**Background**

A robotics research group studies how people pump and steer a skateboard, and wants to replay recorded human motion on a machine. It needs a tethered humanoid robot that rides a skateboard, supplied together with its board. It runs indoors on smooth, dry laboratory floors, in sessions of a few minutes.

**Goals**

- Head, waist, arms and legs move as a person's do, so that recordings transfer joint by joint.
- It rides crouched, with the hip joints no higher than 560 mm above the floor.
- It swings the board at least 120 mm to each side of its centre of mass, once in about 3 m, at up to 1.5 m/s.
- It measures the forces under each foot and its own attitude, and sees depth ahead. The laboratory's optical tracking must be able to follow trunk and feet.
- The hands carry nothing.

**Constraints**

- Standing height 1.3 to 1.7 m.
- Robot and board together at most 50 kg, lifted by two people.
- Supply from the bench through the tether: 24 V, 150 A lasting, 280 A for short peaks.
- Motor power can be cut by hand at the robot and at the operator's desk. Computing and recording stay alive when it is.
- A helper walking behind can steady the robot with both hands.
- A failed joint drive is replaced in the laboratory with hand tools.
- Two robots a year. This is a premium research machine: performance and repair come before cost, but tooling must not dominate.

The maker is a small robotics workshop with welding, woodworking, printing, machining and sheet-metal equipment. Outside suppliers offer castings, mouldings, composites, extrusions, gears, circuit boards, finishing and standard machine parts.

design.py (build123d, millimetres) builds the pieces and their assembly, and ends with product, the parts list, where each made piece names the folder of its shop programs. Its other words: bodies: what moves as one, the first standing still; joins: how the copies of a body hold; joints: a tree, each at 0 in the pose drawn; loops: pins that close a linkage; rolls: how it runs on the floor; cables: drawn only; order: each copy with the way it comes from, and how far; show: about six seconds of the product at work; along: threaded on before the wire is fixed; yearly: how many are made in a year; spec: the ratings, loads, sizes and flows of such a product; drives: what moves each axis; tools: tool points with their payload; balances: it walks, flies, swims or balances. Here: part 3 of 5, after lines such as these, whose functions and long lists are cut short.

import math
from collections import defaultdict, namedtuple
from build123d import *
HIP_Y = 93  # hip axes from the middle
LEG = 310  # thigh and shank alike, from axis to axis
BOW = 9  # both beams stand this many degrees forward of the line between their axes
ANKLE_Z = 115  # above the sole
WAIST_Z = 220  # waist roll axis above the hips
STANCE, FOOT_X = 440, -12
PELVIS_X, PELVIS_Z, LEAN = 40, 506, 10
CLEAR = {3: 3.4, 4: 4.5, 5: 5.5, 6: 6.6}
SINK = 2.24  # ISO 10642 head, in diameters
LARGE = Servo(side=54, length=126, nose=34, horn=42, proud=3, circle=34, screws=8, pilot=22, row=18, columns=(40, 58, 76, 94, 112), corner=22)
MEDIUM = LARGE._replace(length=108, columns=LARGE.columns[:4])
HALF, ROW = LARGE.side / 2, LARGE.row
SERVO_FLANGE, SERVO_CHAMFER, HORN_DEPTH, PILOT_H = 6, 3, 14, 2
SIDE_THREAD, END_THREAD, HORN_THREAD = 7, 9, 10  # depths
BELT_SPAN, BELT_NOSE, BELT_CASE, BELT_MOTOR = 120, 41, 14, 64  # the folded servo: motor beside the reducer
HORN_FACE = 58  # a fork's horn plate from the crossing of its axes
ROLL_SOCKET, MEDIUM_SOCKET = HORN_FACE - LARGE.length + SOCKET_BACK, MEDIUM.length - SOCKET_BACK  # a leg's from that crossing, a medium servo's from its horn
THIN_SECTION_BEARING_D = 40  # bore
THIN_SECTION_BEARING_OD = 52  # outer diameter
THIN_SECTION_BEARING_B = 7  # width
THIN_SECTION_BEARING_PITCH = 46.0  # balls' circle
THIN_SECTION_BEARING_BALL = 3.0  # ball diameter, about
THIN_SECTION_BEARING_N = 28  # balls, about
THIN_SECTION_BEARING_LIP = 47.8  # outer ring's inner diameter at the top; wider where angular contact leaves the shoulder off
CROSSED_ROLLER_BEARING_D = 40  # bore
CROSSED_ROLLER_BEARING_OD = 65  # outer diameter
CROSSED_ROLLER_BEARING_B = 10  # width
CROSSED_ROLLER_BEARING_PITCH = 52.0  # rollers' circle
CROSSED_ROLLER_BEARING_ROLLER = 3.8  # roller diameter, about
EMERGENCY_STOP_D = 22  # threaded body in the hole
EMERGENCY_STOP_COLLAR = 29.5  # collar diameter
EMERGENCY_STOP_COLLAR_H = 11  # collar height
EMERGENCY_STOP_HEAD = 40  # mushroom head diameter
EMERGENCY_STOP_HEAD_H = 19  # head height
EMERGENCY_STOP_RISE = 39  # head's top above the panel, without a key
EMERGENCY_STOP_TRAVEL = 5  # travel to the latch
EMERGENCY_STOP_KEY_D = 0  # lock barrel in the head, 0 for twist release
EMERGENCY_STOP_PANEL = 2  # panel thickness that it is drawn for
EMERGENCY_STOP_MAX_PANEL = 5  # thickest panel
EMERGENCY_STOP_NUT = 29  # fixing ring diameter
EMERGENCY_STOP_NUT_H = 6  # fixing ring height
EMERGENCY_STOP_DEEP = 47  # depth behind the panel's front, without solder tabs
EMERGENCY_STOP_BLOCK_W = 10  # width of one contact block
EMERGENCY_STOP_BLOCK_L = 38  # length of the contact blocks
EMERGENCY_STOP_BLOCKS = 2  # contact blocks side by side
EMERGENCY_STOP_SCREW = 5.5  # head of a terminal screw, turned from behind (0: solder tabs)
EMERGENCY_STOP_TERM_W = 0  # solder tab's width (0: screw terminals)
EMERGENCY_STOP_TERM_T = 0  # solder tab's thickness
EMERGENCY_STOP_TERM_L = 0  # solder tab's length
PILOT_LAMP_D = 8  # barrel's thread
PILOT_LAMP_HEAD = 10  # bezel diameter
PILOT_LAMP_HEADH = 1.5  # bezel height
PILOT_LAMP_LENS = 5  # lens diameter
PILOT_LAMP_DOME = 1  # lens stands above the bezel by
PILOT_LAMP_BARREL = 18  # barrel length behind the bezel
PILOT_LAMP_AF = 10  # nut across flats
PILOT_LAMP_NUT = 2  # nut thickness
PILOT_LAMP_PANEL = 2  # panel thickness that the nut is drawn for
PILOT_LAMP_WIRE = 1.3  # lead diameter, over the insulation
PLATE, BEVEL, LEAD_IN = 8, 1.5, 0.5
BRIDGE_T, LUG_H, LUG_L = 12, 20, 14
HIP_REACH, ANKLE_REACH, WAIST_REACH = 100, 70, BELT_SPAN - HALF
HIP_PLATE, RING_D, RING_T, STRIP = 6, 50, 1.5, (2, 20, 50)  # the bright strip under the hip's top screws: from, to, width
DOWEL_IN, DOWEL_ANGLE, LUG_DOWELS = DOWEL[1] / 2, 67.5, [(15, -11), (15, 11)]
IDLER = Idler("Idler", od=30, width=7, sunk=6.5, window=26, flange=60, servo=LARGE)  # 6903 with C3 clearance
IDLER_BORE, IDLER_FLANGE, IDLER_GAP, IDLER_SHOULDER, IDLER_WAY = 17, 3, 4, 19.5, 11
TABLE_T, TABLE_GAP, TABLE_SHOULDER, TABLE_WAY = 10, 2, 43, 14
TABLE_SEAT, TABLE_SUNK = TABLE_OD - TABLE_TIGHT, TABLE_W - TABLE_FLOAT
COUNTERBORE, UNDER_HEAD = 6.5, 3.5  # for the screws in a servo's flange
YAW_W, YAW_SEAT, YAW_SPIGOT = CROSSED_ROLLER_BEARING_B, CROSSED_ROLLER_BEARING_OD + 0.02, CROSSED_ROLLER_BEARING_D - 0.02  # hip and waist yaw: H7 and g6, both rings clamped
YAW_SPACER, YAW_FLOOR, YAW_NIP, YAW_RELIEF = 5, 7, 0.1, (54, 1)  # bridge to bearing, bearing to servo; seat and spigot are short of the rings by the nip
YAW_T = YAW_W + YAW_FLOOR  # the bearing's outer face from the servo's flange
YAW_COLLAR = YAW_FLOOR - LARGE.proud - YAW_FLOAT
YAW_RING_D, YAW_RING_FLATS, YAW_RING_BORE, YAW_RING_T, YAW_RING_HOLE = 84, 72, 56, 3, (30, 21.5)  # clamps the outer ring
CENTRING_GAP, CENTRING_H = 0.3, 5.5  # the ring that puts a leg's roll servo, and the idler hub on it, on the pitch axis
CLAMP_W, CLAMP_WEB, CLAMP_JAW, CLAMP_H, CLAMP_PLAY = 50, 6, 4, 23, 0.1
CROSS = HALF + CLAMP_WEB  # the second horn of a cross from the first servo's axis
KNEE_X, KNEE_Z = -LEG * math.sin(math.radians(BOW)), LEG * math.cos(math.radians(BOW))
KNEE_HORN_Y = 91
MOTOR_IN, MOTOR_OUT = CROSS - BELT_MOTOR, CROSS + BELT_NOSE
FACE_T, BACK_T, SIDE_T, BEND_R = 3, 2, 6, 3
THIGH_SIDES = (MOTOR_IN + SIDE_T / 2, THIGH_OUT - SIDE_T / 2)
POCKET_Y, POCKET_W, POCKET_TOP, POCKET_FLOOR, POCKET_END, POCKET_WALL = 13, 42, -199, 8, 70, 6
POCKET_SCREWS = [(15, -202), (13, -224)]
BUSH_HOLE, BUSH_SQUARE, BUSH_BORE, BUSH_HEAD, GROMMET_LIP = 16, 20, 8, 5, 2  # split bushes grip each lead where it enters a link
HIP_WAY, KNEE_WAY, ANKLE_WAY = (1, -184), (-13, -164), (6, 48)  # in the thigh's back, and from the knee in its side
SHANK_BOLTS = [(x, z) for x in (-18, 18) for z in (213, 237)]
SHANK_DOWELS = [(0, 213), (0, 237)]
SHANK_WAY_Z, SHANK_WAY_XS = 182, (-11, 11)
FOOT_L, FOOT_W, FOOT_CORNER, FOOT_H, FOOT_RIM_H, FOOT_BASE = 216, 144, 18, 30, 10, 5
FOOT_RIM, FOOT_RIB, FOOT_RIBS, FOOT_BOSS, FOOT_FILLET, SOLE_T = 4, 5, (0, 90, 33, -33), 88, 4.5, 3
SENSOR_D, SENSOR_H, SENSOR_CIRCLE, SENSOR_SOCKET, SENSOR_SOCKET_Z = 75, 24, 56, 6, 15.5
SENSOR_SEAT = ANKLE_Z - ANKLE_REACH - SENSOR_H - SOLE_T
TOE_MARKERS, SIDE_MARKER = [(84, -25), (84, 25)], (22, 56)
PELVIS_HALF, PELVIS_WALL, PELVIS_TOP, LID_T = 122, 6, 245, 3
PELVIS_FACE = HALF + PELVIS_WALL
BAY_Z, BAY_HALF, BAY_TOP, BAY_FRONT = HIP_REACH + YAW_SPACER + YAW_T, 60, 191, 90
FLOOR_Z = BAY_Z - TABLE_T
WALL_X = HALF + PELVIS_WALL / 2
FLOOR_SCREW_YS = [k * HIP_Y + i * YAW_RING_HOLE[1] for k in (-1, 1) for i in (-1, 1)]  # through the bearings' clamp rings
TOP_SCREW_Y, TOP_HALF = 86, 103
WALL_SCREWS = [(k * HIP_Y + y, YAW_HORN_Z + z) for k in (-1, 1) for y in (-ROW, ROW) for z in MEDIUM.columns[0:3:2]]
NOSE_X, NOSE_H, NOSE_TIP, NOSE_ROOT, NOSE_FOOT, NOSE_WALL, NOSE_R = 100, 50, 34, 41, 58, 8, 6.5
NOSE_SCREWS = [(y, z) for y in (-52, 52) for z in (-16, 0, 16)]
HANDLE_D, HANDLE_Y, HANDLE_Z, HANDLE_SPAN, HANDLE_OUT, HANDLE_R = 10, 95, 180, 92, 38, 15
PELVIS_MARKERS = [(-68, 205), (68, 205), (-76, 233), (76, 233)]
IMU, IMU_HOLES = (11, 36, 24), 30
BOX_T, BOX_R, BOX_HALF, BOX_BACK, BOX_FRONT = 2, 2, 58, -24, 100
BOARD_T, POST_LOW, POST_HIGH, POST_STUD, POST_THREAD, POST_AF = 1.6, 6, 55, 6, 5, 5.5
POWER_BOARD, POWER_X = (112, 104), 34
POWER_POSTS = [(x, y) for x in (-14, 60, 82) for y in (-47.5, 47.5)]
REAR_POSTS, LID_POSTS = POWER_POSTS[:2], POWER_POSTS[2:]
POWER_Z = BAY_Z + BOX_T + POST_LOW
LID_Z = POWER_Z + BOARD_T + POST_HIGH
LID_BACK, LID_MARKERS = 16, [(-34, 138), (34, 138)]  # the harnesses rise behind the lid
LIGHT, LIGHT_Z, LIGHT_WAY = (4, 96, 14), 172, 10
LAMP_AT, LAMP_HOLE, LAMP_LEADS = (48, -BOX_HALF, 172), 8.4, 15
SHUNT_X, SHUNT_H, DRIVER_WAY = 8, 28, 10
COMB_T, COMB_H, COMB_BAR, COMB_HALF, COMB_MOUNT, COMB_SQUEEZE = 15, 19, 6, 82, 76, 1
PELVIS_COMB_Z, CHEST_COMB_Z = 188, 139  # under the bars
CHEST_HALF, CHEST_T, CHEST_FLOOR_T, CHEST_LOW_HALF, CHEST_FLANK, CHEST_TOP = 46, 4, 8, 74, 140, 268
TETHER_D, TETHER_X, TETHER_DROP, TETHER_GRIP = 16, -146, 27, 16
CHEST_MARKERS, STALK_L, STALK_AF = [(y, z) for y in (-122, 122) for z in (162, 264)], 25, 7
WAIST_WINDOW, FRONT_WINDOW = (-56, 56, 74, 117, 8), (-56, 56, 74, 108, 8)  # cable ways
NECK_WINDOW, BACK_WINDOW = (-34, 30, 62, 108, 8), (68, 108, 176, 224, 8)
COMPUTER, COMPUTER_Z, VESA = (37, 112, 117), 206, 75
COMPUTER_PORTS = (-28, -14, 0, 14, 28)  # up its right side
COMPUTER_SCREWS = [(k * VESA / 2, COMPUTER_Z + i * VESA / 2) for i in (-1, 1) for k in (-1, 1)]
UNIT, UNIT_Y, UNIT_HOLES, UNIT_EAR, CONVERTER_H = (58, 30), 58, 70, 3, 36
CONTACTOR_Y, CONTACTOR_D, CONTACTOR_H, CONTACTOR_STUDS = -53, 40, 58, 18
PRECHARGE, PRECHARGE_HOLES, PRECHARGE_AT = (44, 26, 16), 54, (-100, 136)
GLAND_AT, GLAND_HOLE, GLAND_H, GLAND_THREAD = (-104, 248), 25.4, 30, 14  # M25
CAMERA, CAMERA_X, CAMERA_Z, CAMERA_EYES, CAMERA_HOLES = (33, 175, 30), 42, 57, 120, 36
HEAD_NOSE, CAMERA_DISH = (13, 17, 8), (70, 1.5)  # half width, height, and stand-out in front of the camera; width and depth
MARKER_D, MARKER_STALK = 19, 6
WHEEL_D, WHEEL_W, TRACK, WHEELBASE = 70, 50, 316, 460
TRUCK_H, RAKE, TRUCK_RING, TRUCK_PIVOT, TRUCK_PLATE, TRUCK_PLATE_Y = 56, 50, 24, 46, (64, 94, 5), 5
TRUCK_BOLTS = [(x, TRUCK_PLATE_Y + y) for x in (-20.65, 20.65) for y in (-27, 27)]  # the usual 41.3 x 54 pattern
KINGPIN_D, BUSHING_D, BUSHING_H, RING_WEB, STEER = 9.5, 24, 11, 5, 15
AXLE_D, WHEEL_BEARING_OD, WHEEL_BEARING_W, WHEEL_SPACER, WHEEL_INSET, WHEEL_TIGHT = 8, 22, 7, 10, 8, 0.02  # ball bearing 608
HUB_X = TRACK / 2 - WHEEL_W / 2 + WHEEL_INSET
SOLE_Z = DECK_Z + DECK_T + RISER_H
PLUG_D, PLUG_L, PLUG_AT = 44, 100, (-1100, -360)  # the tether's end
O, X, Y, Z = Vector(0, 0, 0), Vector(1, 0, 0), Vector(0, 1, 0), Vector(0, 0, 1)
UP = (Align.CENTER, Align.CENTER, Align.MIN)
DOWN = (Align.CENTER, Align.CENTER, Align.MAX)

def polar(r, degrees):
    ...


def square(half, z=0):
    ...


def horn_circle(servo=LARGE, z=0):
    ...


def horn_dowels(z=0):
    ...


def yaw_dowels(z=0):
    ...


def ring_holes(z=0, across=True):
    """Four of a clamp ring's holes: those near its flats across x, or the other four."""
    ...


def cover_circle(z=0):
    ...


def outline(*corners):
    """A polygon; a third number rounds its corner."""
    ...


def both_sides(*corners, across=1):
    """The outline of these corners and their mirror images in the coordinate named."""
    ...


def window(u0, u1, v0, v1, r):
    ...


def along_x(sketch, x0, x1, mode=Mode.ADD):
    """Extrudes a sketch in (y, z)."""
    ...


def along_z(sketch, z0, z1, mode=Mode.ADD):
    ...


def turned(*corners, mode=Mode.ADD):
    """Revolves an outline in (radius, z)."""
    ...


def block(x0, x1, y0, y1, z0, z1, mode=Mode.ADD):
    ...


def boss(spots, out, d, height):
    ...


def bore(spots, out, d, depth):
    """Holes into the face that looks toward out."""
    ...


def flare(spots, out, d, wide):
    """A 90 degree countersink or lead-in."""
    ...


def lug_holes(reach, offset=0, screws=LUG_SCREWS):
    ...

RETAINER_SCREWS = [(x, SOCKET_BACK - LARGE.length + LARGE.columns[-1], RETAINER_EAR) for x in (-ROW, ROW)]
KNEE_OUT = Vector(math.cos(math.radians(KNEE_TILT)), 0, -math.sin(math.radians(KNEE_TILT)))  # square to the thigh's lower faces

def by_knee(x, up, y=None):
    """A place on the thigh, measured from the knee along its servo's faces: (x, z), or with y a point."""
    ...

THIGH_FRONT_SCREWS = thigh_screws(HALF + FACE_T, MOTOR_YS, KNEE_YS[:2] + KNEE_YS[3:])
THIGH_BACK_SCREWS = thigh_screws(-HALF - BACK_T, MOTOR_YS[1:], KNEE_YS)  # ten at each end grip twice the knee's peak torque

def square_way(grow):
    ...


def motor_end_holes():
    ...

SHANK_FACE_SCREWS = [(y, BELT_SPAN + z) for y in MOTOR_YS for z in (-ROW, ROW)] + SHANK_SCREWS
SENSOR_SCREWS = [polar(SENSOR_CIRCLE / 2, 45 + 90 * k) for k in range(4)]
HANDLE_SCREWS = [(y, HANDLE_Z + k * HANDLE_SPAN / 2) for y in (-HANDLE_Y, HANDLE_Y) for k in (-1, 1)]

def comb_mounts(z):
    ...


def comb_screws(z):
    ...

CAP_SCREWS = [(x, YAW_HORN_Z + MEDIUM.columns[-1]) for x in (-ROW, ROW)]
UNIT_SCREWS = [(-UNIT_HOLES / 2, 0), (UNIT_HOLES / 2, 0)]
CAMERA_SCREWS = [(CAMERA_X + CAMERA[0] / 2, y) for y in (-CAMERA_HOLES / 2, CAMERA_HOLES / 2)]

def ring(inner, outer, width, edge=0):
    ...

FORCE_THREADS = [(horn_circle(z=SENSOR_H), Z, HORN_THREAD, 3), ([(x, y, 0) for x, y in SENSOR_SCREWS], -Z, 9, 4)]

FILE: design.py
def make_force_sensor():
    r, pilot = SENSOR_D / 2, LARGE.pilot / 2 - 0.03
    with BuildPart() as sensor:
        turned((0, 0), (r, 0), (r, SENSOR_H - 5), (r - 2, SENSOR_H - 5), (r - 2, SENSOR_H - 4), (r, SENSOR_H - 4), (r, SENSOR_H, 1), (pilot, SENSOR_H), (pilot, SENSOR_H + PILOT_H, 0.5), (0, SENSOR_H + PILOT_H))
        bore([(r + 1, 0, SENSOR_SOCKET_Z)], X, SENSOR_SOCKET, 6)
        for spots, out, depth, m in FORCE_THREADS:
            bore(spots, out, m, depth)
    return sensor.part


def make_stereo_camera():
    """x = 0 is its back."""
    deep, wide, high = CAMERA
    with BuildPart() as camera:
        along_x(window(-wide / 2, wide / 2, -high / 2, high / 2, 11), 0, deep)
        fillet(camera.edges().group_by(Axis.X)[-1], 3)
        eyes = [(deep, y, 0) for y in (-CAMERA_EYES / 2, CAMERA_EYES / 2)]
        bore(eyes, X, 19, 3)
        flare(eyes, X, 19, 22)
        wide, dish = CAMERA_DISH
        with BuildSketch(Plane.XY.offset(-high / 2)):
            with Locations((deep, 0)):
                Ellipse(dish, wide / 2)
        extrude(amount=high, mode=Mode.SUBTRACT)
        bore([(0, 50, 0)], -X, 8, 4)  # USB socket
        bore([(deep / 2, y, -high / 2) for _, y in CAMERA_SCREWS], -Z, 3, SIDE_THREAD)
    return camera.part


def make_camera_lens():
    with BuildPart() as lens:
        turned((0, 0), (8, 0), (8, 2.4, 2), (0, 2.4))
    return lens.part


def make_inertial_unit():
    with BuildPart() as unit:
        along_x(window(-IMU[1] / 2, IMU[1] / 2, -IMU[2] / 2, IMU[2] / 2, 3), 0, IMU[0])
        bore([(0, y, 0) for y in (-IMU_HOLES / 2, IMU_HOLES / 2)], -X, CLEAR[3], IMU[0])
        bore([(IMU[0] / 2, 0, -IMU[2] / 2)], -Z, 6, 3)
    return unit.part


def make_computer():
    """x = 0 lies on the chest's back."""
    deep, wide, high = COMPUTER
    with BuildPart() as computer:
        along_x(window(-wide / 2, wide / 2, -high / 2, high / 2, 12), -deep, 0)
        fillet(computer.edges().group_by(Axis.X)[0], 3)
        with Locations(*[(-deep, y, 20) for y in range(-36, 37, 8)]):
            Box(3, 3, 44, mode=Mode.SUBTRACT)  # vents
        with Locations(*[(-deep / 2, -wide / 2, z) for z in COMPUTER_PORTS]):
            Box(13, 8, 9, mode=Mode.SUBTRACT)  # sockets
        bore([(0, y, z - COMPUTER_Z) for y, z in COMPUTER_SCREWS], X, 4, 9)
    return computer.part


def ears(holes):
    along_z(window(-holes / 2 - 5, holes / 2 + 5, -7, 7, 3), 0, UNIT_EAR)
    bore([(k * holes / 2, 0, 0) for k in (-1, 1)], -Z, CLEAR[3], UNIT_EAR)


def flanged_unit(height, size=UNIT, holes=UNIT_HOLES):
    ears(holes)
    along_z(window(-size[0] / 2, size[0] / 2, -size[1] / 2, size[1] / 2, 3), 0, height)


def make_shunt_regulator():
    with BuildPart() as shunt:
        flanged_unit(SHUNT_H)
        with Locations(*[(x, UNIT[1] / 2, SHUNT_H / 2) for x in range(-21, 22, 7)]):
            Box(3, 6, SHUNT_H - 8, mode=Mode.SUBTRACT)
    return shunt.part


def make_contactor():
    with BuildPart() as contactor:
        ears(UNIT_HOLES)
        boss([O], Z, CONTACTOR_D, CONTACTOR_H)
        boss([(k * CONTACTOR_STUDS / 2, 0, CONTACTOR_H) for k in (-1, 1)], Z, 11, 6)  # main terminals
        block(-1, 1, -14, 14, CONTACTOR_H, CONTACTOR_H + 10)  # the barrier between them
        block(-6, 6, -CONTACTOR_D / 2 - 3, 0, CONTACTOR_H - 7, CONTACTOR_H - 1)  # socket for coil and auxiliary contact
    return contactor.part


def make_precharge_unit():
    with BuildPart() as unit:
        flanged_unit(PRECHARGE[2], PRECHARGE, PRECHARGE_HOLES)
        block(-18, 18, -4, 4, PRECHARGE[2], PRECHARGE[2] + 2)  # terminal strip
    return unit.part


def make_converter():
    with BuildPart() as converter:
        flanged_unit(CONVERTER_H)
        with Locations(*[(x, UNIT[1] / 2, CONVERTER_H / 2) for x in range(-21, 22, 7)]):
            Box(3, 6, CONVERTER_H - 8, mode=Mode.SUBTRACT)
        block(-22, 22, -5, 5, CONVERTER_H, CONVERTER_H + 6)  # terminal strip
    return converter.part


def thin_section_bearing_helper(bore, outer, lip):  # a ring with the balls' groove; lip is the diameter next to the balls at the top
    with BuildPart() as ring:
        with BuildSketch(Plane.XZ):
            with Locations(((bore + outer) / 4, THIN_SECTION_BEARING_B / 2)):
                Rectangle((outer - bore) / 2, THIN_SECTION_BEARING_B)
            chamfer(vertices(), THIN_SECTION_BEARING_B * 0.04)
            with Locations((THIN_SECTION_BEARING_PITCH / 2, THIN_SECTION_BEARING_B / 2)):
                Circle(THIN_SECTION_BEARING_BALL * 0.52, mode=Mode.SUBTRACT)
                Rectangle(lip - THIN_SECTION_BEARING_PITCH, THIN_SECTION_BEARING_B / 2, align=(Align.CENTER, Align.MIN), mode=Mode.SUBTRACT)
        revolve(axis=Axis.Z)
    return ring.part


def make_thin_section_bearing_outer_ring():
    return thin_section_bearing_helper(THIN_SECTION_BEARING_PITCH + THIN_SECTION_BEARING_BALL * 0.6, THIN_SECTION_BEARING_OD, THIN_SECTION_BEARING_LIP)


def make_thin_section_bearing_inner_ring():
    return thin_section_bearing_helper(THIN_SECTION_BEARING_D, THIN_SECTION_BEARING_PITCH - THIN_SECTION_BEARING_BALL * 0.6, THIN_SECTION_BEARING_PITCH + THIN_SECTION_BEARING_BALL * 0.6)


def make_thin_section_bearing_balls():
    with BuildPart() as balls:
        with BuildSketch(Plane.XZ):  # the cage, open towards the bottom
            with Locations((THIN_SECTION_BEARING_PITCH / 2, THIN_SECTION_BEARING_B / 2 + THIN_SECTION_BEARING_BALL * 0.2)):
                Rectangle(THIN_SECTION_BEARING_BALL * 0.35, THIN_SECTION_BEARING_BALL * 0.8)
        revolve(axis=Axis.Z)
        with Locations((0, 0, THIN_SECTION_BEARING_B / 2)):
            with PolarLocations(THIN_SECTION_BEARING_PITCH / 2, THIN_SECTION_BEARING_N):
                Sphere(THIN_SECTION_BEARING_BALL / 2)
    return balls.part


def make_crossed_roller_bearing_outer_ring():
    p, h, c = CROSSED_ROLLER_BEARING_PITCH / 2, CROSSED_ROLLER_BEARING_ROLLER * 0.707, CROSSED_ROLLER_BEARING_B / 2
    with BuildPart() as ring:  # the V is the rollers' track
        turned((p + 0.25, 0), (CROSSED_ROLLER_BEARING_OD / 2, 0), (CROSSED_ROLLER_BEARING_OD / 2, 2 * c), (p + 0.25, 2 * c), (p + 0.25, c + h), (p + 0.25 + h, c), (p + 0.25, c - h))
        chamfer(ring.edges().filter_by(GeomType.CIRCLE).group_by(SortBy.RADIUS)[-1], CROSSED_ROLLER_BEARING_B * 0.05)
    return ring.part


def make_crossed_roller_bearing_inner_ring():
    p, h, c = CROSSED_ROLLER_BEARING_PITCH / 2, CROSSED_ROLLER_BEARING_ROLLER * 0.707, CROSSED_ROLLER_BEARING_B / 2
    with BuildPart() as ring:
        turned((CROSSED_ROLLER_BEARING_D / 2, 0), (p - 0.25, 0), (p - 0.25, c - h), (p, c - h), (p + h, c), (p, c + h), (p - 0.25, c + h), (p - 0.25, 2 * c), (CROSSED_ROLLER_BEARING_D / 2, 2 * c))
        chamfer(ring.edges().filter_by(GeomType.CIRCLE).group_by(SortBy.RADIUS)[0], CROSSED_ROLLER_BEARING_B * 0.05)
    return ring.part


def make_emergency_stop_body():
    with BuildPart() as body:
        Cylinder(EMERGENCY_STOP_COLLAR / 2, EMERGENCY_STOP_COLLAR_H, align=(Align.CENTER, Align.CENTER, Align.MIN))
        fillet(body.edges().group_by(Axis.Z)[-1], 1.2)
        Cylinder(EMERGENCY_STOP_D / 2, EMERGENCY_STOP_MAX_PANEL + EMERGENCY_STOP_NUT_H + 2, rotation=(180, 0, 0), align=(Align.CENTER, Align.CENTER, Align.MIN))
        with Locations((0, 0, EMERGENCY_STOP_COLLAR_H)):
            Cylinder(0.41 * EMERGENCY_STOP_D + 0.15, 2 * EMERGENCY_STOP_TRAVEL + 2, mode=Mode.SUBTRACT)  # the head's stem slides here
    return body.part


def make_emergency_stop_head():
    with BuildPart() as head:
        with Locations((0, 0, EMERGENCY_STOP_RISE - EMERGENCY_STOP_HEAD_H / 2)):
            Cylinder(EMERGENCY_STOP_HEAD / 2, EMERGENCY_STOP_HEAD_H)
        fillet(head.edges().group_by(Axis.Z)[-1], 0.5 * EMERGENCY_STOP_HEAD_H)
        fillet(head.edges().group_by(Axis.Z)[0], 1.5)
        with Locations((0, 0, EMERGENCY_STOP_COLLAR_H - 0.8)):
            Cylinder(0.41 * EMERGENCY_STOP_D, EMERGENCY_STOP_RISE - EMERGENCY_STOP_COLLAR_H - 2, align=(Align.CENTER, Align.CENTER, Align.MIN))
        if EMERGENCY_STOP_KEY_D:
            with Locations((0, 0, EMERGENCY_STOP_RISE - 1)):
                Cylinder(EMERGENCY_STOP_KEY_D / 2, 5, align=(Align.CENTER, Align.CENTER, Align.MIN))
            with Locations((0, 0, EMERGENCY_STOP_RISE + 4)):
                Box(2, 0.55 * EMERGENCY_STOP_KEY_D, 6, mode=Mode.SUBTRACT)  # keyway
        else:
            with BuildSketch(Plane.XY.offset(EMERGENCY_STOP_RISE)):  # arrows that show the way to turn
                for a in (0, 120, 240):
                    SlotArc(CenterArc((0, 0), 0.19 * EMERGENCY_STOP_HEAD, a, 60), 0.035 * EMERGENCY_STOP_HEAD)
                    with Locations(Location((0.19 * EMERGENCY_STOP_HEAD * math.cos(math.radians(a)), 0.19 * EMERGENCY_STOP_HEAD * math.sin(math.radians(a)), 0), (0, 0, a + 30))):
                        RegularPolygon(0.07 * EMERGENCY_STOP_HEAD, 3)
            extrude(amount=-0.7, mode=Mode.SUBTRACT)
    return head.part


def make_emergency_stop_nut():
    with BuildPart() as nut:
        with Locations((0, 0, -EMERGENCY_STOP_PANEL - EMERGENCY_STOP_NUT_H / 2)):
            Cylinder(EMERGENCY_STOP_NUT / 2, EMERGENCY_STOP_NUT_H)
            with PolarLocations(EMERGENCY_STOP_NUT / 2, 12):
                Cylinder(0.05 * EMERGENCY_STOP_NUT, EMERGENCY_STOP_NUT_H, mode=Mode.SUBTRACT)
            Cylinder(EMERGENCY_STOP_D / 2, EMERGENCY_STOP_NUT_H, mode=Mode.SUBTRACT)
    return nut.part


def make_emergency_stop_contacts():
    top = -EMERGENCY_STOP_MAX_PANEL - EMERGENCY_STOP_NUT_H - 2
    with BuildPart() as contacts:
        with Locations((0, 0, top - 3)):
            Box(EMERGENCY_STOP_COLLAR, EMERGENCY_STOP_COLLAR, 6)  # coupling on the body's end
        fillet(contacts.edges().filter_by(Axis.Z), 2)
        with Locations((0, 0, (top - 6 - EMERGENCY_STOP_DEEP) / 2)):
            with GridLocations(EMERGENCY_STOP_BLOCK_W, 0, EMERGENCY_STOP_BLOCKS, 1):
                Box(EMERGENCY_STOP_BLOCK_W - 0.3, EMERGENCY_STOP_BLOCK_L, EMERGENCY_STOP_DEEP + top - 6)
        if EMERGENCY_STOP_SCREW:
            with GridLocations(EMERGENCY_STOP_BLOCK_W, EMERGENCY_STOP_BLOCK_L, EMERGENCY_STOP_BLOCKS, 2):
                with Locations((0, 0, 8 - EMERGENCY_STOP_DEEP)):
                    Box(4.5, 12, 4.5, mode=Mode.SUBTRACT)  # the wire goes in at the block's end
            with GridLocations(EMERGENCY_STOP_BLOCK_W, EMERGENCY_STOP_BLOCK_L - 10, EMERGENCY_STOP_BLOCKS, 2):
                with Locations((0, 0, -EMERGENCY_STOP_DEEP)):
                    Cylinder(EMERGENCY_STOP_SCREW / 2 + 0.5, 6, mode=Mode.SUBTRACT)
                with Locations((0, 0, 2.2 - EMERGENCY_STOP_DEEP)):
                    Cylinder(EMERGENCY_STOP_SCREW / 2, 2.4)  # terminal screw, sunk
                with Locations((0, 0, 1 - EMERGENCY_STOP_DEEP)):
                    Box(EMERGENCY_STOP_SCREW, 1, 1.6, mode=Mode.SUBTRACT)
        else:
            with Locations((0, 0, -EMERGENCY_STOP_DEEP - EMERGENCY_STOP_TERM_L / 2)):
                with GridLocations(EMERGENCY_STOP_BLOCK_W, EMERGENCY_STOP_BLOCK_L - 1.6 * EMERGENCY_STOP_TERM_W, EMERGENCY_STOP_BLOCKS, 2):
                    Box(EMERGENCY_STOP_TERM_W, EMERGENCY_STOP_TERM_T, EMERGENCY_STOP_TERM_L)
    return contacts.part


def make_pilot_lamp_bezel():
    with BuildPart() as bezel:
        Cylinder(PILOT_LAMP_HEAD / 2, PILOT_LAMP_HEADH, align=(Align.CENTER, Align.CENTER, Align.MIN))
        chamfer(bezel.edges().group_by(Axis.Z)[-1], 0.35 * PILOT_LAMP_HEADH)
        Cylinder(PILOT_LAMP_D / 2, PILOT_LAMP_BARREL, align=(Align.CENTER, Align.CENTER, Align.MAX))
        chamfer(bezel.edges().group_by(Axis.Z)[0], 0.4)
        with Locations((0, 0, PILOT_LAMP_HEADH)):
            Cylinder(PILOT_LAMP_LENS / 2, PILOT_LAMP_HEADH + 2, align=(Align.CENTER, Align.CENTER, Align.MAX), mode=Mode.SUBTRACT)
    return bezel.part


def make_pilot_lamp_lens():
    with BuildPart() as lens:
        with Locations((0, 0, -2)):
            Cylinder(PILOT_LAMP_LENS / 2 - 0.03, PILOT_LAMP_HEADH + PILOT_LAMP_DOME + 2, align=(Align.CENTER, Align.CENTER, Align.MIN))
        fillet(lens.edges().group_by(Axis.Z)[-1], 0.95 * PILOT_LAMP_DOME)
    return lens.part


def make_pilot_lamp_nut():
    with BuildPart() as nut:
        with BuildSketch(Plane.XY.offset(-PILOT_LAMP_PANEL - PILOT_LAMP_NUT)):
            RegularPolygon(PILOT_LAMP_AF / 2, 6, major_radius=False)
            Circle(PILOT_LAMP_D / 2 + 0.03, mode=Mode.SUBTRACT)
        extrude(amount=PILOT_LAMP_NUT)
    return nut.part


def make_pilot_lamp_leads():
    with BuildPart() as leads:
        with Locations((-PILOT_LAMP_D / 5, 0, -PILOT_LAMP_BARREL), (PILOT_LAMP_D / 5, 0, -PILOT_LAMP_BARREL)):
            Cylinder(PILOT_LAMP_WIRE / 2, 15, align=(Align.CENTER, Align.CENTER, Align.MAX))
    return leads.part


def hex_nut(d, flats, height):
    with BuildPart() as nut:
        with BuildSketch():
            RegularPolygon(flats / 2, 6, major_radius=False)
            Circle(d / 2, mode=Mode.SUBTRACT)
        extrude(amount=height)
    return nut.part


def make_tether_gland():
    with BuildPart() as gland:
        turned((TETHER_D / 2, -GLAND_THREAD), (12.5, -GLAND_THREAD), (12.5, 9), (14.4, 9), (14.4, GLAND_H, 6), (TETHER_D / 2, GLAND_H))
        for z, height in ((0, 7), (8, 11)):  # the hexagons of body and dome nut
            with Locations((0, 0, z)):
                add(hex_nut(TETHER_D, 30, height))
    return gland.part


def make_tether_gland_nut():
    return hex_nut(25, 32, 6)


def make_tether_plug():
    r = PLUG_D / 2
    with BuildPart() as plug:
        turned((0, 0), (r - 6, 0), (r - 3, 22), (r - 3, PLUG_L - 26), (r, PLUG_L - 26, 1), (r, PLUG_L, 1), (r - 4, PLUG_L), (r - 4, PLUG_L - 12), (0, PLUG_L - 12))
    return plug.part


def make_light_bar():
    with BuildPart() as bar:
        along_x(window(-LIGHT[1] / 2, LIGHT[1] / 2, -LIGHT[2] / 2, LIGHT[2] / 2, 2), 0, LIGHT[0])
    return bar.part


def edging(u0, u1, v0, v1, r):
    """Grommet strip round a window in a chest plate."""
    with BuildPart() as rubber:
        for grow, z0, z1, mode in ((GROMMET_LIP, -2, 0, Mode.ADD), (0, 0, CHEST_T, Mode.ADD), (GROMMET_LIP, CHEST_T, CHEST_T + 2, Mode.ADD), (-2, -2, CHEST_T + 2, Mode.SUBTRACT)):
            along_z(window(u0 - grow, u1 + grow, v0 - grow, v1 + grow, r + grow), z0, z1, mode)
    return rubber.part


def make_waist_grommet():
    return edging(*WAIST_WINDOW)


def make_neck_grommet():
    return edging(*NECK_WINDOW)


def bush(panel, boxy=False):
    """Two halves close round the lead and snap into the wall, whose inner face is z = 0."""
    with BuildPart() as grip:
        for grow, z0, z1 in ((0.5, -2, 0), (0, 0, panel), (1.5, panel, panel + BUSH_HEAD)):
            along_z(square_way(grow), z0, z1) if boxy else boss([(0, 0, z0)], Z, BUSH_HOLE + 2 * grow, z1 - z0)
        bore([(0, 0, -2)], -Z, BUSH_BORE, panel + BUSH_HEAD + 2)
    return grip.part


def make_thigh_back_bush():
    return bush(BACK_T)


def make_thigh_side_bush():
    return bush(SIDE_T, boxy=True)


def make_shank_bush():
    return bush(PLATE)


def make_chest_bush():
    return bush(CHEST_T)


def make_marker():
    with BuildPart() as marker:
        with Locations((0, 0, MARKER_STALK + MARKER_D / 2)):
            Sphere(MARKER_D / 2)
        Cylinder(3.5, MARKER_STALK + 2, align=UP)
        Cylinder(2, 4, align=DOWN)
    return marker.part

def standoff(length, m=3, flats=POST_AF):
    with BuildPart() as post:
        with BuildSketch():
            RegularPolygon(flats / 2, 6, major_radius=False)
        extrude(amount=length)
        Cylinder(m / 2, POST_STUD, align=DOWN)
        bore([(0, 0, length)], Z, m, POST_THREAD)
    return post.part


def make_marker_stalk():
    return standoff(STALK_L, 4, STALK_AF)


def make_short_standoff():
    return standoff(POST_LOW)


def make_long_standoff():
    return standoff(POST_HIGH)


PIVOT = Vector(0, *polar(1, RAKE))  # from the axle up to the pivot cup, toward the board's end
KINGPIN = Vector(0, *polar(1, RAKE - 90))
RING_AT = PIVOT * TRUCK_RING


def make_truck_baseplate():
    """With kingpin, cup washer and nut; the origin is the axle's middle."""
    wide, long, thick = TRUCK_PLATE
    stack = RING_WEB / 2 + BUSHING_H
    with BuildPart() as base:
        boss([RING_AT - KINGPIN * stack], -KINGPIN, BUSHING_D + 2, 44)
        boss([PIVOT * TRUCK_PIVOT], PIVOT, 20, 30)
        along_x(outline((-20, TRUCK_H), (-8, TRUCK_H - 14), (30, TRUCK_H - 14), (42, TRUCK_H)), -5, 5)
        block(-wide, wide, TRUCK_PLATE_Y - long / 2, TRUCK_PLATE_Y + long / 2, -TRUCK_H, TRUCK_H - 1, Mode.INTERSECT)
        along_z(window(-wide / 2, wide / 2, TRUCK_PLATE_Y - long / 2, TRUCK_PLATE_Y + long / 2, 7), TRUCK_H - thick, TRUCK_H)
        bore([PIVOT * TRUCK_PIVOT], -PIVOT, 12.1, 11)
        boss([RING_AT - KINGPIN * stack], KINGPIN, KINGPIN_D, 2 * stack + 12)
        boss([RING_AT + KINGPIN * stack], KINGPIN, BUSHING_D + 1, 1.5)
        with BuildSketch(Plane(RING_AT + KINGPIN * (stack + 1.5), z_dir=KINGPIN)):
            RegularPolygon(7.15, 6, major_radius=False)
        extrude(amount=8)
        bore([(x, y, TRUCK_H) for x, y in TRUCK_BOLTS], Z, CLEAR[5], thick)
    return base.part


AXLE_END = HUB_X + 2 * WHEEL_BEARING_W + WHEEL_SPACER + 12


def make_truck_hanger():
    shoulder = HUB_X - WHEEL_INSET - 3
    with BuildPart() as hanger:
        revolve(both_sides((AXLE_END, 0), (AXLE_END, AXLE_D / 2), (HUB_X, AXLE_D / 2), (HUB_X, 6), (shoulder, 6), (shoulder, 8), (30, 11), across=0), Axis.X)
        web = both_sides((shoulder - 14, 0), (42, 19, 30), (18, TRUCK_RING + 12, 12), (7, TRUCK_PIVOT - 1), across=0)
        extrude(Plane(KINGPIN * 5, x_dir=X, z_dir=-KINGPIN) * web, 10, dir=-KINGPIN)
        boss([PIVOT * (TRUCK_PIVOT - 6)], PIVOT, 12, 17)
        for k in (-1, 1):
            bore([RING_AT + KINGPIN * k * 12], KINGPIN * k, BUSHING_D + 2, 12 - RING_WEB / 2)
        bore([RING_AT + KINGPIN * 5], KINGPIN, 12, 10)
    return hanger.part


def make_truck_bushing():
    return ring(KINGPIN_D, BUSHING_D, BUSHING_H)


def make_wheel():
    """z = 0 is the inner bearing's inner face."""
    r, seat_r, inner, outer = WHEEL_D / 2, (WHEEL_BEARING_OD - WHEEL_TIGHT) / 2, -WHEEL_INSET, WHEEL_W - WHEEL_INSET
    web, hub = WHEEL_BEARING_W + WHEEL_SPACER, 2 * WHEEL_BEARING_W + WHEEL_SPACER
    with BuildPart() as wheel:
        turned((seat_r, 0), (18, 0), (23, inner, 2), (r, inner, 4), (r, outer, 5), (24, outer, 3), (17, hub), (seat_r, hub), (seat_r, web), (9, web), (9, WHEEL_BEARING_W), (seat_r, WHEEL_BEARING_W))
    return wheel.part


def lock_nut(d, flats, height, collar):
    with BuildPart() as nut:
        add(hex_nut(d, flats, height))
        turned((d / 2, height), (0.47 * flats, height), (0.4 * flats, collar), (d / 2, collar))
    return nut.part


def make_lock_nut_m5():
    return lock_nut(5, 8, 4.7, 6.2)


def make_lock_nut_m8():
    return lock_nut(8, 13, 6.8, 9.2)


def screw(head, d, length):
    """The origin lies under the head; on a countersunk screw, in its top."""
    r, tip = d / 2, 0.12 * d
    heads = {"cap": [(r, 0), ({3: 2.75, 4: 3.5, 5: 4.25, 6: 5}[round(d)], 0), ({3: 2.75, 4: 3.5, 5: 4.25, 6: 5}[round(d)], d, 0.1 * d)],
             "button": [(r, 0), (0.95 * d, 0), (0.95 * d, 0.1 * d), (0.75 * d, 0.37 * d), (0.45 * d, 0.55 * d)],
             "countersunk": [(r, r - SINK * r), (SINK * r, 0)],
             "tapping": [(r, 0), (0.95 * d, 0), (0.95 * d, 0.45 * d), (0.6 * d, 0.83 * d)]}
    top = heads[head][-1][1]
    point = [(0.1 * d, -length), (r, 0.8 * d - length)] if head == "tapping" else [(r - tip, -length), (r, tip - length)]
    with BuildPart() as part:
        turned((0, -length), *point, *heads[head], (0, top))
        with BuildSketch(Plane.XY.offset(top)):
            if head == "tapping":
                Rectangle(d, 0.22 * d)
                Rectangle(0.22 * d, d)
            else:
                RegularPolygon((0.41 if head == "cap" else 0.32) * d, 6, major_radius=False)
        extrude(amount=-(0.55 if head == "cap" else 0.35) * d, mode=Mode.SUBTRACT)
    return part.part


# ================================================================ Where everything goes, and in which order

PLACES, BODIES = defaultdict(list), defaultdict(list)
JOINS, JOINTS, DRIVES, ORDER, LINK = [], [], [], [], {}


class Site:
    """A frame on one body. On the robot's right its axes are left-handed, so that one description gives both sides."""

    def __init__(self, body, origin=O, axes=(X, Y, Z)):
        self.body, self.origin, self.axes = body, origin, axes
        self.hand = round(axes[0].cross(axes[1]).dot(axes[2]))

    def way(self, d):
        return sum((axis * v for axis, v in zip(self.axes, Vector(d))), O)

    def at(self, p):
        return self.origin + self.way(p)

    def sub(self, origin=O, z=Z, x=X):
        return Site(self.body, self.at(origin), (self.way(x), self.way(z.cross(x)), self.way(z)))

    def turn(self, axis, angle):
        return self.sub(O, Z.rotate(Axis(O, axis), angle), X.rotate(Axis(O, axis), angle))

    def side(self, k):
        return Site(self.body, self.origin, (self.axes[0], self.axes[1] * k, self.axes[2]))

    def on(self, body):
        return Site(body, self.origin, self.axes)

    def put(self, piece):
        """Places a copy; a piece that has a left and a right form is named with a * in front."""
        piece = piece.replace("*", "Left" if self.hand > 0 else "Right")
        PLACES[piece].append(Plane(self.origin, x_dir=self.axes[0], z_dir=self.axes[2]).location)
        BODIES[self.body].append(copy := f"{piece}-{len(PLACES[piece])}")
        return copy


def numbers(v):
    return [round(c, 6) for c in v]


class Group:
    """What is built aside, step by step, and then goes in as one."""

    def __init__(self, name, *first):
        self.name, self.steps = name, [{"put": list(first)}]

    def add(self, copies, site, way, travel=60):
        self.steps.append({"put": copies if isinstance(copies, list) else [copies], "from": numbers(site.way(way)), "travel": travel})
        return copies

    def put(self, site, piece, way, travel=60):
        return self.add(site.put(piece), site, way, travel)

    def several(self, site, piece, spots, out, travel=45, lock_nut=False):
        """Screws, nuts or studs on the face that looks toward out. The board shakes, so a machine screw has thread lock or a lock nut."""
        across = Y if abs(out.Y) < 0.5 else X
        piece += ", thread lock" * (" screw M" in piece and not lock_nut)
        return self.add([site.sub(spot, out, across).put(piece) for spot in spots], site, out, travel)

    def done(self):
        ORDER.append({"group": self.name, "steps": self.steps})
        return "@" + self.name


def axis(name, parent, body, at, about, angle, limits):
    """Turns a link about its axis, and lists the joint; limits and angle count from straight standing."""
    # The limits are the controller's, which also keeps limbs, body and board apart; the robot has no hard stops
    site = LINK[body] = parent.sub(at).turn(about, angle).on(body)
    JOINTS.append({"name": name, "type": "hinge", "on": parent.body, "moves": body, "at": numbers(site.origin),
                   "axis": numbers(site.way(about) * site.hand), "range": [round(v - angle, 1) for v in limits]})
    return site


# Lasting and short-time torque. The smaller servos are given twice their lasting torque for a short time, like the large one
RATINGS = {"Large": (44.7, 89.4), "Folded": (44.7, 89.4), "Medium": (25.3, 50.6), "Small": (5.1, 10.2)}


def servo(joint, kind, case, horn):
    """A servo's case and horn, each on its own body."""
    copies = [case.put(f"{kind} servo"), horn.put(f"{kind} servo horn")]
    DRIVES.append({"joint": joint, "by": copies[:], "rated": RATINGS[kind][0], "peak": RATINGS[kind][1], "speed": 180, "brake": False})
    return copies + ([case.sub((0, 0, -BELT_NOSE - BELT_CASE)).put("Folded servo lamp")] if kind == "Folded" else [])


def idler_hub_on(group, site, idler=IDLER):
    group.put(site, f"{idler.name} hub", Z)
    group.several(site, "Countersunk screw M3x8", square(idler.servo.row, IDLER_FLANGE), Z)


def with_bearing(site, piece, hub_body, idler=IDLER, covered=False):
    """An idler plate with its bearing pressed in, ready to slide on its hub."""
    plate, face = site.put(piece), site.sub((0, 0, idler.sunk - idler.width))
    rings = [face.on(hub_body).put(f"{idler.name} bearing inner ring"), face.put(f"{idler.name} bearing outer ring")]
    JOINS.append([rings[1], plate, "press"])
    group = Group(f"{plate} with bearing", plate)
    group.add(rings, site, -Z, 20)
    if covered:
        group.put(site.sub((0, 0, PLATE)), "Idler cover", Z, 20)
        group.several(site, "Button screw M3x6", cover_circle(PLATE + RING_T), Z, 20)
    return group.done()


def retainer_on(group, site, socket, out, rear, screws="Button screw M3x8"):
    """Over the plug in a servo's side, on the last pair of holes."""
    face = site.sub(socket, out, rear.cross(out))
    group.add(face.sub(O, Z, X * face.hand).put("Plug retainer"), face, Z, 30)
    group.several(face, screws, RETAINER_SCREWS, Z, 30)


def dowels_into(group, site, host, spots, out):
    """Pressed in, or set with retaining compound: in a yaw hub, and in a servo's horn, whose bearing would not stand the press."""
    pins = group.several(site, "Dowel", [Vector(spot) - out * DOWEL_IN for spot in spots], out, 20)
    JOINS.extend([pin, host, "glue" if "servo" in host or "hub" in host else "press"] for pin in pins)


def horn_plate_on(group, site, piece, bright=False, t=PLATE, kind=LARGE, pinned_to=None):
    if pinned_to:
        dowels_into(group, site, pinned_to, horn_dowels(), Z)
    group.put(site, piece, Z)
    if bright:
        group.put(site.sub((0, 0, t)), "Horn ring", Z)
    group.several(site, "Cap screw M3x16", horn_circle(kind, t + RING_T * bright), Z)


def flanged_servo(group, joint, fixed, turning, t):
    """A servo whose register enters a wall of that thickness from behind."""
    group.add(servo(joint, "Medium", *(site.sub((0, 0, MEDIUM.proud - t)) for site in (fixed, turning))), fixed, -Z, 60)
    group.several(fixed, "Cap screw M3x10", square(LARGE.corner, UNDER_HEAD - t), Z)


def turntable(group, joint, plate, fixed, turning):
    """Bearing, servo and hub go into a shoulder plate; both sites lie on its outer face and look outward."""
    rings = [site.sub((0, 0, -TABLE_SUNK)).put(f"Thin section bearing {piece}") for site, piece in ((turning, "inner ring"), (fixed, "outer ring"), (fixed, "balls"))]
    group.add(rings, fixed, Z, 20)
    JOINS.append([rings[1], plate, "press"])
    flanged_servo(group, joint, fixed, turning, TABLE_T)
    group.add(turning.sub((0, 0, TABLE_GAP), -Z, X).put("Turntable hub"), fixed, Z, 30)


def yaw_bearing(group, joint, fixed, turning, ring_screws):
    """Servo, hub and crossed roller bearing go into their seat; both sites lie on the bearing's outer face and look at the driven bridge."""
    flanged_servo(group, joint, fixed, turning, YAW_T)
    back = turning.sub((0, 0, -YAW_W - YAW_COLLAR))
    hub = back.put("Yaw hub")
    spindle = Group(f"{joint} bearing", hub)
    dowels_into(spindle, back, hub, yaw_dowels(), -Z)
    spindle.add([site.sub((0, 0, -YAW_W)).put(f"Crossed roller bearing {piece}") for site, piece in ((turning, "inner ring"), (fixed, "outer ring"))], fixed, Z, 30)
    group.add(spindle.done(), fixed, Z, 40)
    group.put(fixed, "Yaw clamp ring", Z, 20)
    group.several(fixed, "Countersunk screw M3x12", ring_screws, Z)
    group.put(turning, "Yaw spacer", Z, 20)


def bridge_on(group, site, piece, screws):
    """A bridge whose outer face is the site's z = 0, screwed on from inside its fork."""
    bridge = group.put(site, piece, -Z)
    group.several(site, screws, horn_circle(z=-BRIDGE_T), -Z)
    return bridge


class Fork:
    """A servo between two cheeks. The sites lie where the axes cross, with z toward the horn; the fork's x points to its bridge."""

    def __init__(self, joint, kind, case, fork, name, reach, offset=0, bright=False, t=PLATE):
        self.length = (LARGE if kind == "Large" else MEDIUM).length
        self.case, self.name, self.reach, self.offset, self.bright, self.t = case, name, reach, offset, bright, t
        self.horn_side, self.idler_side = fork.sub((0, 0, HORN_FACE)), fork.sub((0, 0, HORN_FACE - self.length - IDLER_GAP), -Z, X)
        self.bridge = fork.sub((reach, offset, 0), X, Z)
        drive = servo(joint, kind, case.sub((0, 0, HORN_FACE)), self.horn_side)
        self.group, self.pinned_bridge = Group(f"{joint} servo", *drive), None
        idler_hub_on(self.group, case.sub((0, 0, HORN_FACE - self.length), -Z, X))
        horn_plate_on(self.group, self.horn_side, f"{name} horn plate", bright, t, pinned_to=drive[1] if kind == "Large" else None)

    def close(self, group):
        """With the bridge in place: the horn plate's dowels and screws, then the idler plate."""
        if self.pinned_bridge:
            dowels_into(group, self.horn_side, self.pinned_bridge, [(x, y, 0) for x, y in lug_holes(self.reach, screws=LUG_DOWELS)], Z)
        if self.bright:
            group.put(self.horn_side.sub((0, 0, self.t)), "Screw strip", Z)
        group.several(self.horn_side, "Cap screw M3x16", [(x, y, self.t + RING_T * self.bright) for x, y in lug_holes(self.reach, self.offset)], Z)
        group.add(with_bearing(self.idler_side, f"{self.name} idler plate", self.case.body), self.idler_side, Z, 20)
        group.several(self.idler_side, "Cap screw M3x16", [(x, y, PLATE) for x, y in lug_holes(self.reach, -self.offset)], Z)


def cross(group, site, horn, inner, centred=False):
    """The clamp goes on a horn at site, and the servo of the fork named inner between its jaws."""
    dowels_into(group, site, horn, horn_dowels(), Z)
    group.put(site, "Cross clamp", Z)
    group.several(site, "Countersunk screw M3x12", horn_circle(z=CLAMP_WEB), Z)
    if centred:
        group.put(site.sub((0, 0, PILOT_H + CENTRING_GAP + LEAD_IN)), "Centring ring", Z, 30)
    group.add(inner.group.done(), site, Z, 160)
    for k in (-1, 1):
        group.several(site, "Cap screw M3x10", [(x, k * (HALF + CLAMP_PLAY / 2 + CLAMP_JAW), CROSS - ROW) for x in (-ROW, 0, ROW)], Y * k, 20)


def pitch_cross(joint, beam, link, toward, roll, plate, covered=False):
    """A folded servo with the roll servo across its horn and the idler plate opposite; its motor lies toward that end of the beam."""
    idler_hub_on(roll.group, link.sub((0, -HALF, 0), -Y, X))
    for k in (-1, 1):
        retainer_on(roll.group, link, (ROLL_SOCKET, k * HALF, 0), Y * k, -X)
    horn = link.sub((0, CROSS, 0), -Y, X)
    drive = servo(joint, "Folded", beam.sub((0, CROSS, 0), -Y, toward), horn)
    group = Group(f"{joint} cross", *drive)
    cross(group, horn, drive[1], roll, centred=True)
    inside = beam.sub((0, MOTOR_IN, 0), -Y, toward)
    group.add(with_bearing(inside, plate, link.body, covered=covered), inside, Z, 20)
    group.several(inside, "Cap screw M3x16", [(x, y, PLATE) for x, y in motor_end_holes()], Z)
    return group


def leg_angles(hip, foot):
    """Hip yaw, roll and pitch, knee, ankle pitch and roll, from the pelvis's frame at the hip and the foot's at the ankle."""
    x, y, z = ((hip.origin - foot.origin).dot(way) for way in foot.axes)
    knee, splay, line = (math.degrees(a) for a in (2 * math.acos(math.hypot(x, y, z) / (2 * LEG)), math.atan2(-y, z), math.atan2(-x, math.hypot(y, z))))
    thigh = foot.turn(X, splay).turn(Y, -knee / 2 - line)
    front, across, up = (Vector([way.dot(own) for own in hip.axes]) for way in thigh.axes)
    return [*(math.degrees(a) for a in (math.atan2(-across.X, across.Y), math.asin(across.Z), math.atan2(front.Z, up.Z))), knee, knee / 2 - line, -splay]


def stance(board):
    """All twelve leg angles that keep both soles on the board; its frame lies on the floor."""
    names = ("hip yaw", "hip roll", "hip pitch", "knee", "ankle pitch", "ankle roll")
    return {f"{side} {name}": angle for side, k in SIDES
            for name, angle in zip(names, leg_angles(PELVIS.side(k).sub((0, HIP_Y, 0)), board.side(k).sub((FOOT_X, STANCE / 2, SOLE_Z + ANKLE_Z))))}


SIDES = (("right", -1), ("left", 1))
FLOOR = Site("pelvis")
PELVIS = FLOOR.sub((PELVIS_X, 0, PELVIS_Z)).turn(Y, LEAN)
RIDING = stance(FLOOR)


def build_leg(side, pelvis):
    yoke = axis(f"{side} hip yaw", pelvis, f"{side} hip yoke", (0, HIP_Y, 0), Z, RIDING[f"{side} hip yaw"], (-45, 45))
    hip = axis(f"{side} hip roll", yoke, f"{side} hip cross", O, X, RIDING[f"{side} hip roll"], (-20, 45))
    thigh = axis(f"{side} hip pitch", hip, f"{side} thigh", O, -Y, RIDING[f"{side} hip pitch"], (-30, 110))
    shank = axis(f"{side} knee", thigh, f"{side} shank", (0, 0, -LEG), Y, RIDING[f"{side} knee"], (0, 135))
    ankle = axis(f"{side} ankle pitch", shank, f"{side} ankle cross", (0, 0, -LEG), -Y, RIDING[f"{side} ankle pitch"], (-40, 80))
    foot = axis(f"{side} ankle roll", ankle, f"{side} foot", O, X, RIDING[f"{side} ankle roll"], (-35, 35))
    upper = LINK[f"{side} thigh beam"] = thigh.turn(Y, -BOW)
    lower = LINK[f"{side} shank beam"] = shank.sub((0, 0, -LEG)).turn(Y, BOW)

    hip_fork = Fork(f"{side} hip roll", "Large", hip.sub(O, X, Z), yoke.sub(O, X, Z), "Hip", HIP_REACH, bright=True, t=HIP_PLATE)
    leg = pitch_cross(f"{side} hip pitch", upper, hip, -Z, hip_fork, "Thigh idler plate", covered=True)
    knee, knee_horn = upper.sub(by_knee(0, 0, KNEE_HORN_Y), Y, KNEE_OUT), lower.sub((KNEE_X, KNEE_HORN_Y, KNEE_Z), Y, -Z)
    knee_servo = servo(f"{side} knee", "Large", knee, knee_horn)
    knee_drive = Group(f"{side} knee servo", *knee_servo)
    idler_hub_on(knee_drive, knee.sub((0, 0, -LARGE.length), -Z, X))
    core = Group(f"{side} thigh core", upper.sub((0, POCKET_Y, 0)).put("Thigh pocket"))
    for y, k in zip(THIGH_SIDES, (-1, 1)):
        core.put(upper.sub((0, y, 0)), "Thigh side", Y * k)
        core.several(upper, "Tapping screw 4.2x19", [(x, y + k * SIDE_T / 2, z) for x, z in POCKET_SCREWS], Y * k)
    motor, knee_screws, high, low = THIGH_FRONT_SCREWS
    leg.put(upper, "* thigh front", X)
    leg.several(upper, "Button screw M3x8", motor, X)
    leg.add(knee_drive.done(), upper, -KNEE_OUT, 80)
    leg.several(upper, "Button screw M3x8", knee_screws, KNEE_OUT)
    leg.add(core.done(), upper, -Y, 120)
    leg.several(upper, "Countersunk screw M3x8", high, X)
    leg.several(upper, "Countersunk screw M3x8", low, KNEE_OUT)
    motor, knee_screws, high, low = THIGH_BACK_SCREWS
    leg.put(upper, "* thigh back", -KNEE_OUT, 30)
    leg.several(upper, "Button screw M3x8", motor + high, -X, 20)
    leg.several(upper, "Button screw M3x8", knee_screws + low, -KNEE_OUT, 20)
    leg.several(upper, "Thigh back bush", [(-HALF, *way) for way in (HIP_WAY, KNEE_WAY)], -X, 20)
    leg.put(upper.sub(by_knee(*ANKLE_WAY, MOTOR_IN + SIDE_T), -Y, KNEE_OUT), "Thigh side bush", Z, 20)

    ankle_fork = Fork(f"{side} ankle roll", "Large", ankle.sub(O, X, Z), foot.sub(O, X, -Z), "Ankle", ANKLE_REACH)
    shin = pitch_cross(f"{side} ankle pitch", lower, ankle, Z, ankle_fork, "* shank idler plate")
    shin.several(lower, "Shank bush", [(x, MOTOR_IN, SHANK_WAY_Z) for x in SHANK_WAY_XS], -Y, 20)
    frame = shin.add(lower.sub(O, Z, X * lower.hand).put("Shank frame"), lower, Y, 140)
    for k, piece in ((-1, "Shank back"), (1, "Shank face")):
        shin.add(lower.sub((k * (HALF + FACE_T / 2), 0, 0), Z, Y).put(piece), lower, X * k, 20)
        shin.several(lower, "Button screw M3x8", [(k * (HALF + FACE_T), y, z) for y, z in SHANK_FACE_SCREWS], X * k, 20)
    leg.add(shin.done(), lower, -Z, 200)
    dowels_into(leg, lower, frame, [(x, KNEE_HORN_Y, z) for x, z in SHANK_DOWELS], Y)
    horn_plate_on(leg, knee_horn, "* knee horn plate", bright=True, pinned_to=knee_servo[1])
    leg.several(lower, "Cap screw M4x16", [(x, KNEE_HORN_Y + PLATE, z) for x, z in SHANK_BOLTS], Y)
    inside = lower.sub((KNEE_X, MOTOR_IN - PLATE, KNEE_Z), -Y, -Z)
    leg.add(with_bearing(inside, "* knee idler plate", thigh.body), inside, Z, 20)
    leg.several(lower, "Cap screw M4x25", [(x, MOTOR_IN - 2 * PLATE, z) for x, z in SHANK_BOLTS], -Y)

    tray = foot.sub((0, 0, SOLE_T - ANKLE_Z))
    plate = tray.put("Foot plate")
    shoe = Group(f"{side} foot", plate)
    shoe.put(tray.sub((0, 0, SENSOR_SEAT), Z, Y), "Force sensor", Z)
    shoe.several(tray, "Countersunk screw M4x25", [(x, y, 0) for x, y in SENSOR_SCREWS], -Z)
    JOINS.append([shoe.put(foot.sub((0, 0, -ANKLE_Z)), "Sole", -Z), plate, "glue"])
    shoe.several(tray, "Marker", [(x, y, FOOT_BASE) for x, y in TOE_MARKERS + [SIDE_MARKER]], Z)
    ankle_fork.pinned_bridge = bridge_on(shoe, ankle_fork.bridge, "Leg bridge", "Cap screw M3x20")
    leg.add(shoe.done(), foot, -Z, 80)
    ankle_fork.close(leg)
    return leg.done(), hip_fork


def cord_grip_on(group, site):
    group.put(site, "Cord grip", -X)
    group.several(site, "Cap screw M3x20", [(-COMB_T, y, z) for y, z in comb_mounts(0)], -X)
    group.put(site, "Cord grip bar", -X)
    group.several(site, "Cap screw M4x25", comb_screws(-COMB_H), -Z, 30)


def build_pelvis(pelvis, hip_forks):
    group, level = Group("pelvis", pelvis.sub((0, 0, FLOOR_Z)).put("Pelvis floor")), HIP_REACH + YAW_SPACER
    for side, k in SIDES:
        fixed, turning = pelvis.side(k).sub((0, HIP_Y, level), -Z, X), LINK[f"{side} hip yoke"].sub((0, 0, level), -Z, X)
        yaw_bearing(group, f"{side} hip yaw", fixed, turning, ring_holes(YAW_RING_T, across=False))
    group.put(pelvis, "Power box", Z, 140)
    group.several(pelvis, "Short standoff", [(x, y, BAY_Z + BOX_T) for x, y in POWER_POSTS], Z, 80)
    group.put(pelvis.sub((POWER_X, 0, POWER_Z)), "Power board", Z, 120)
    group.several(pelvis, "Button screw M3x6", [(x, y, POWER_Z + BOARD_T) for x, y in REAR_POSTS], Z, 80)
    group.several(pelvis, "Long standoff", [(x, y, POWER_Z + BOARD_T) for x, y in LID_POSTS], Z, 80)
    for face, k in (("back", -1), ("front", 1)):
        site = pelvis.sub((k * HALF, 0, 0), Z, X * k)
        wall = Group(f"pelvis {face}", site.put("Pelvis wall"))
        wall.add([site.sub((PELVIS_WALL, y, HANDLE_Z)).put("Pelvis handle") for y in (-HANDLE_Y, HANDLE_Y)], site, X)
        wall.several(site, "Countersunk screw M5x16", [(0, y, z) for y, z in HANDLE_SCREWS], -X)
        if k < 0:
            wall.put(site.sub((0, 0, WAIST_Z), Z, -X), "Inertial unit", X)
            wall.several(site, "Cap screw M3x16", [(-IMU[0], y, WAIST_Z) for y in (-IMU_HOLES / 2, IMU_HOLES / 2)], -X)
        group.add(wall.done(), site, X, 120)
        group.several(site, "Cap screw M3x12", [(PELVIS_WALL, y, z) for y, z in WALL_SCREWS], X)
    lamp = pelvis.sub(LAMP_AT, -Y, X)
    bezel, lens, _ = group.add([lamp.put(f"Pilot lamp {piece}") for piece in ("bezel", "lens", "leads")], lamp, Z)
    JOINS.append([lens, bezel, "glue"])  # sealed in as bought
    group.put(lamp, "Pilot lamp nut", -Z, 35)
    cord_grip_on(group, pelvis.sub((-PELVIS_FACE, 0, PELVIS_COMB_Z)))
    group.several(pelvis, "Countersunk screw M3x30", [(x, y, level - YAW_RING_T) for x in (-WALL_X, WALL_X) for y in FLOOR_SCREW_YS], -Z)
    for (side, k), fork in zip(SIDES, hip_forks):
        fork.pinned_bridge = bridge_on(group, fork.bridge, "Leg bridge", "Cap screw M3x30")
        group.put(pelvis.sub(O, Z, X * k), "Pelvis cap", Y)
        group.several(pelvis.side(k), "Button screw M3x8", [(x, HIP_Y + HALF + 3, z) for x, z in CAP_SCREWS], Y)
    nose = pelvis.sub((PELVIS_FACE, 0, WAIST_Z))
    group.put(nose, "Waist nose", X)
    group.several(nose, "Cap screw M4x14", [(NOSE_WALL, y, z) for y, z in NOSE_SCREWS], X, 80)
    idler_hub_on(group, pelvis.sub((NOSE_X, 0, WAIST_Z), X, Z))
    group.several(pelvis, "Marker", [(PELVIS_FACE, y, z) for y, z in PELVIS_MARKERS], X, 80)
    top, shunt = Group("pelvis top", pelvis.sub((0, 0, PELVIS_TOP)).put("Pelvis top")), pelvis.sub((SHUNT_X, 0, PELVIS_TOP), -Z, Y)
    top.put(shunt, "Shunt regulator", Z)
    top.several(shunt, "Button screw M3x6", [(x, y, UNIT_EAR) for x, y in UNIT_SCREWS], Z)
    group.add(top.done(), pelvis, Z)
    group.several(pelvis, "Button screw M3x8", [(x, y, PELVIS_TOP + LID_T) for x in (-WALL_X, WALL_X) for y in (-TOP_SCREW_Y, TOP_SCREW_Y)], Z)
    return group


def close_power_box(robot, pelvis):
    """The lid slides in from the front of the finished robot, with its light stuck on and plugged in, so fuses and board come out the same way."""
    sheet = pelvis.put("Power box lid")
    lid = Group("power box lid", sheet)
    JOINS.append([lid.put(pelvis.sub((BOX_FRONT, 0, LIGHT_Z)), "Light bar", X), sheet, "glue"])
    lid.several(pelvis, "Marker", [(BOX_FRONT, y, z) for y, z in LID_MARKERS], X)
    robot.add(lid.done(), pelvis, X, 100)
    robot.several(pelvis, "Button screw M3x6", [(x, y, LID_Z + BOX_T) for x, y in LID_POSTS], Z, 75)
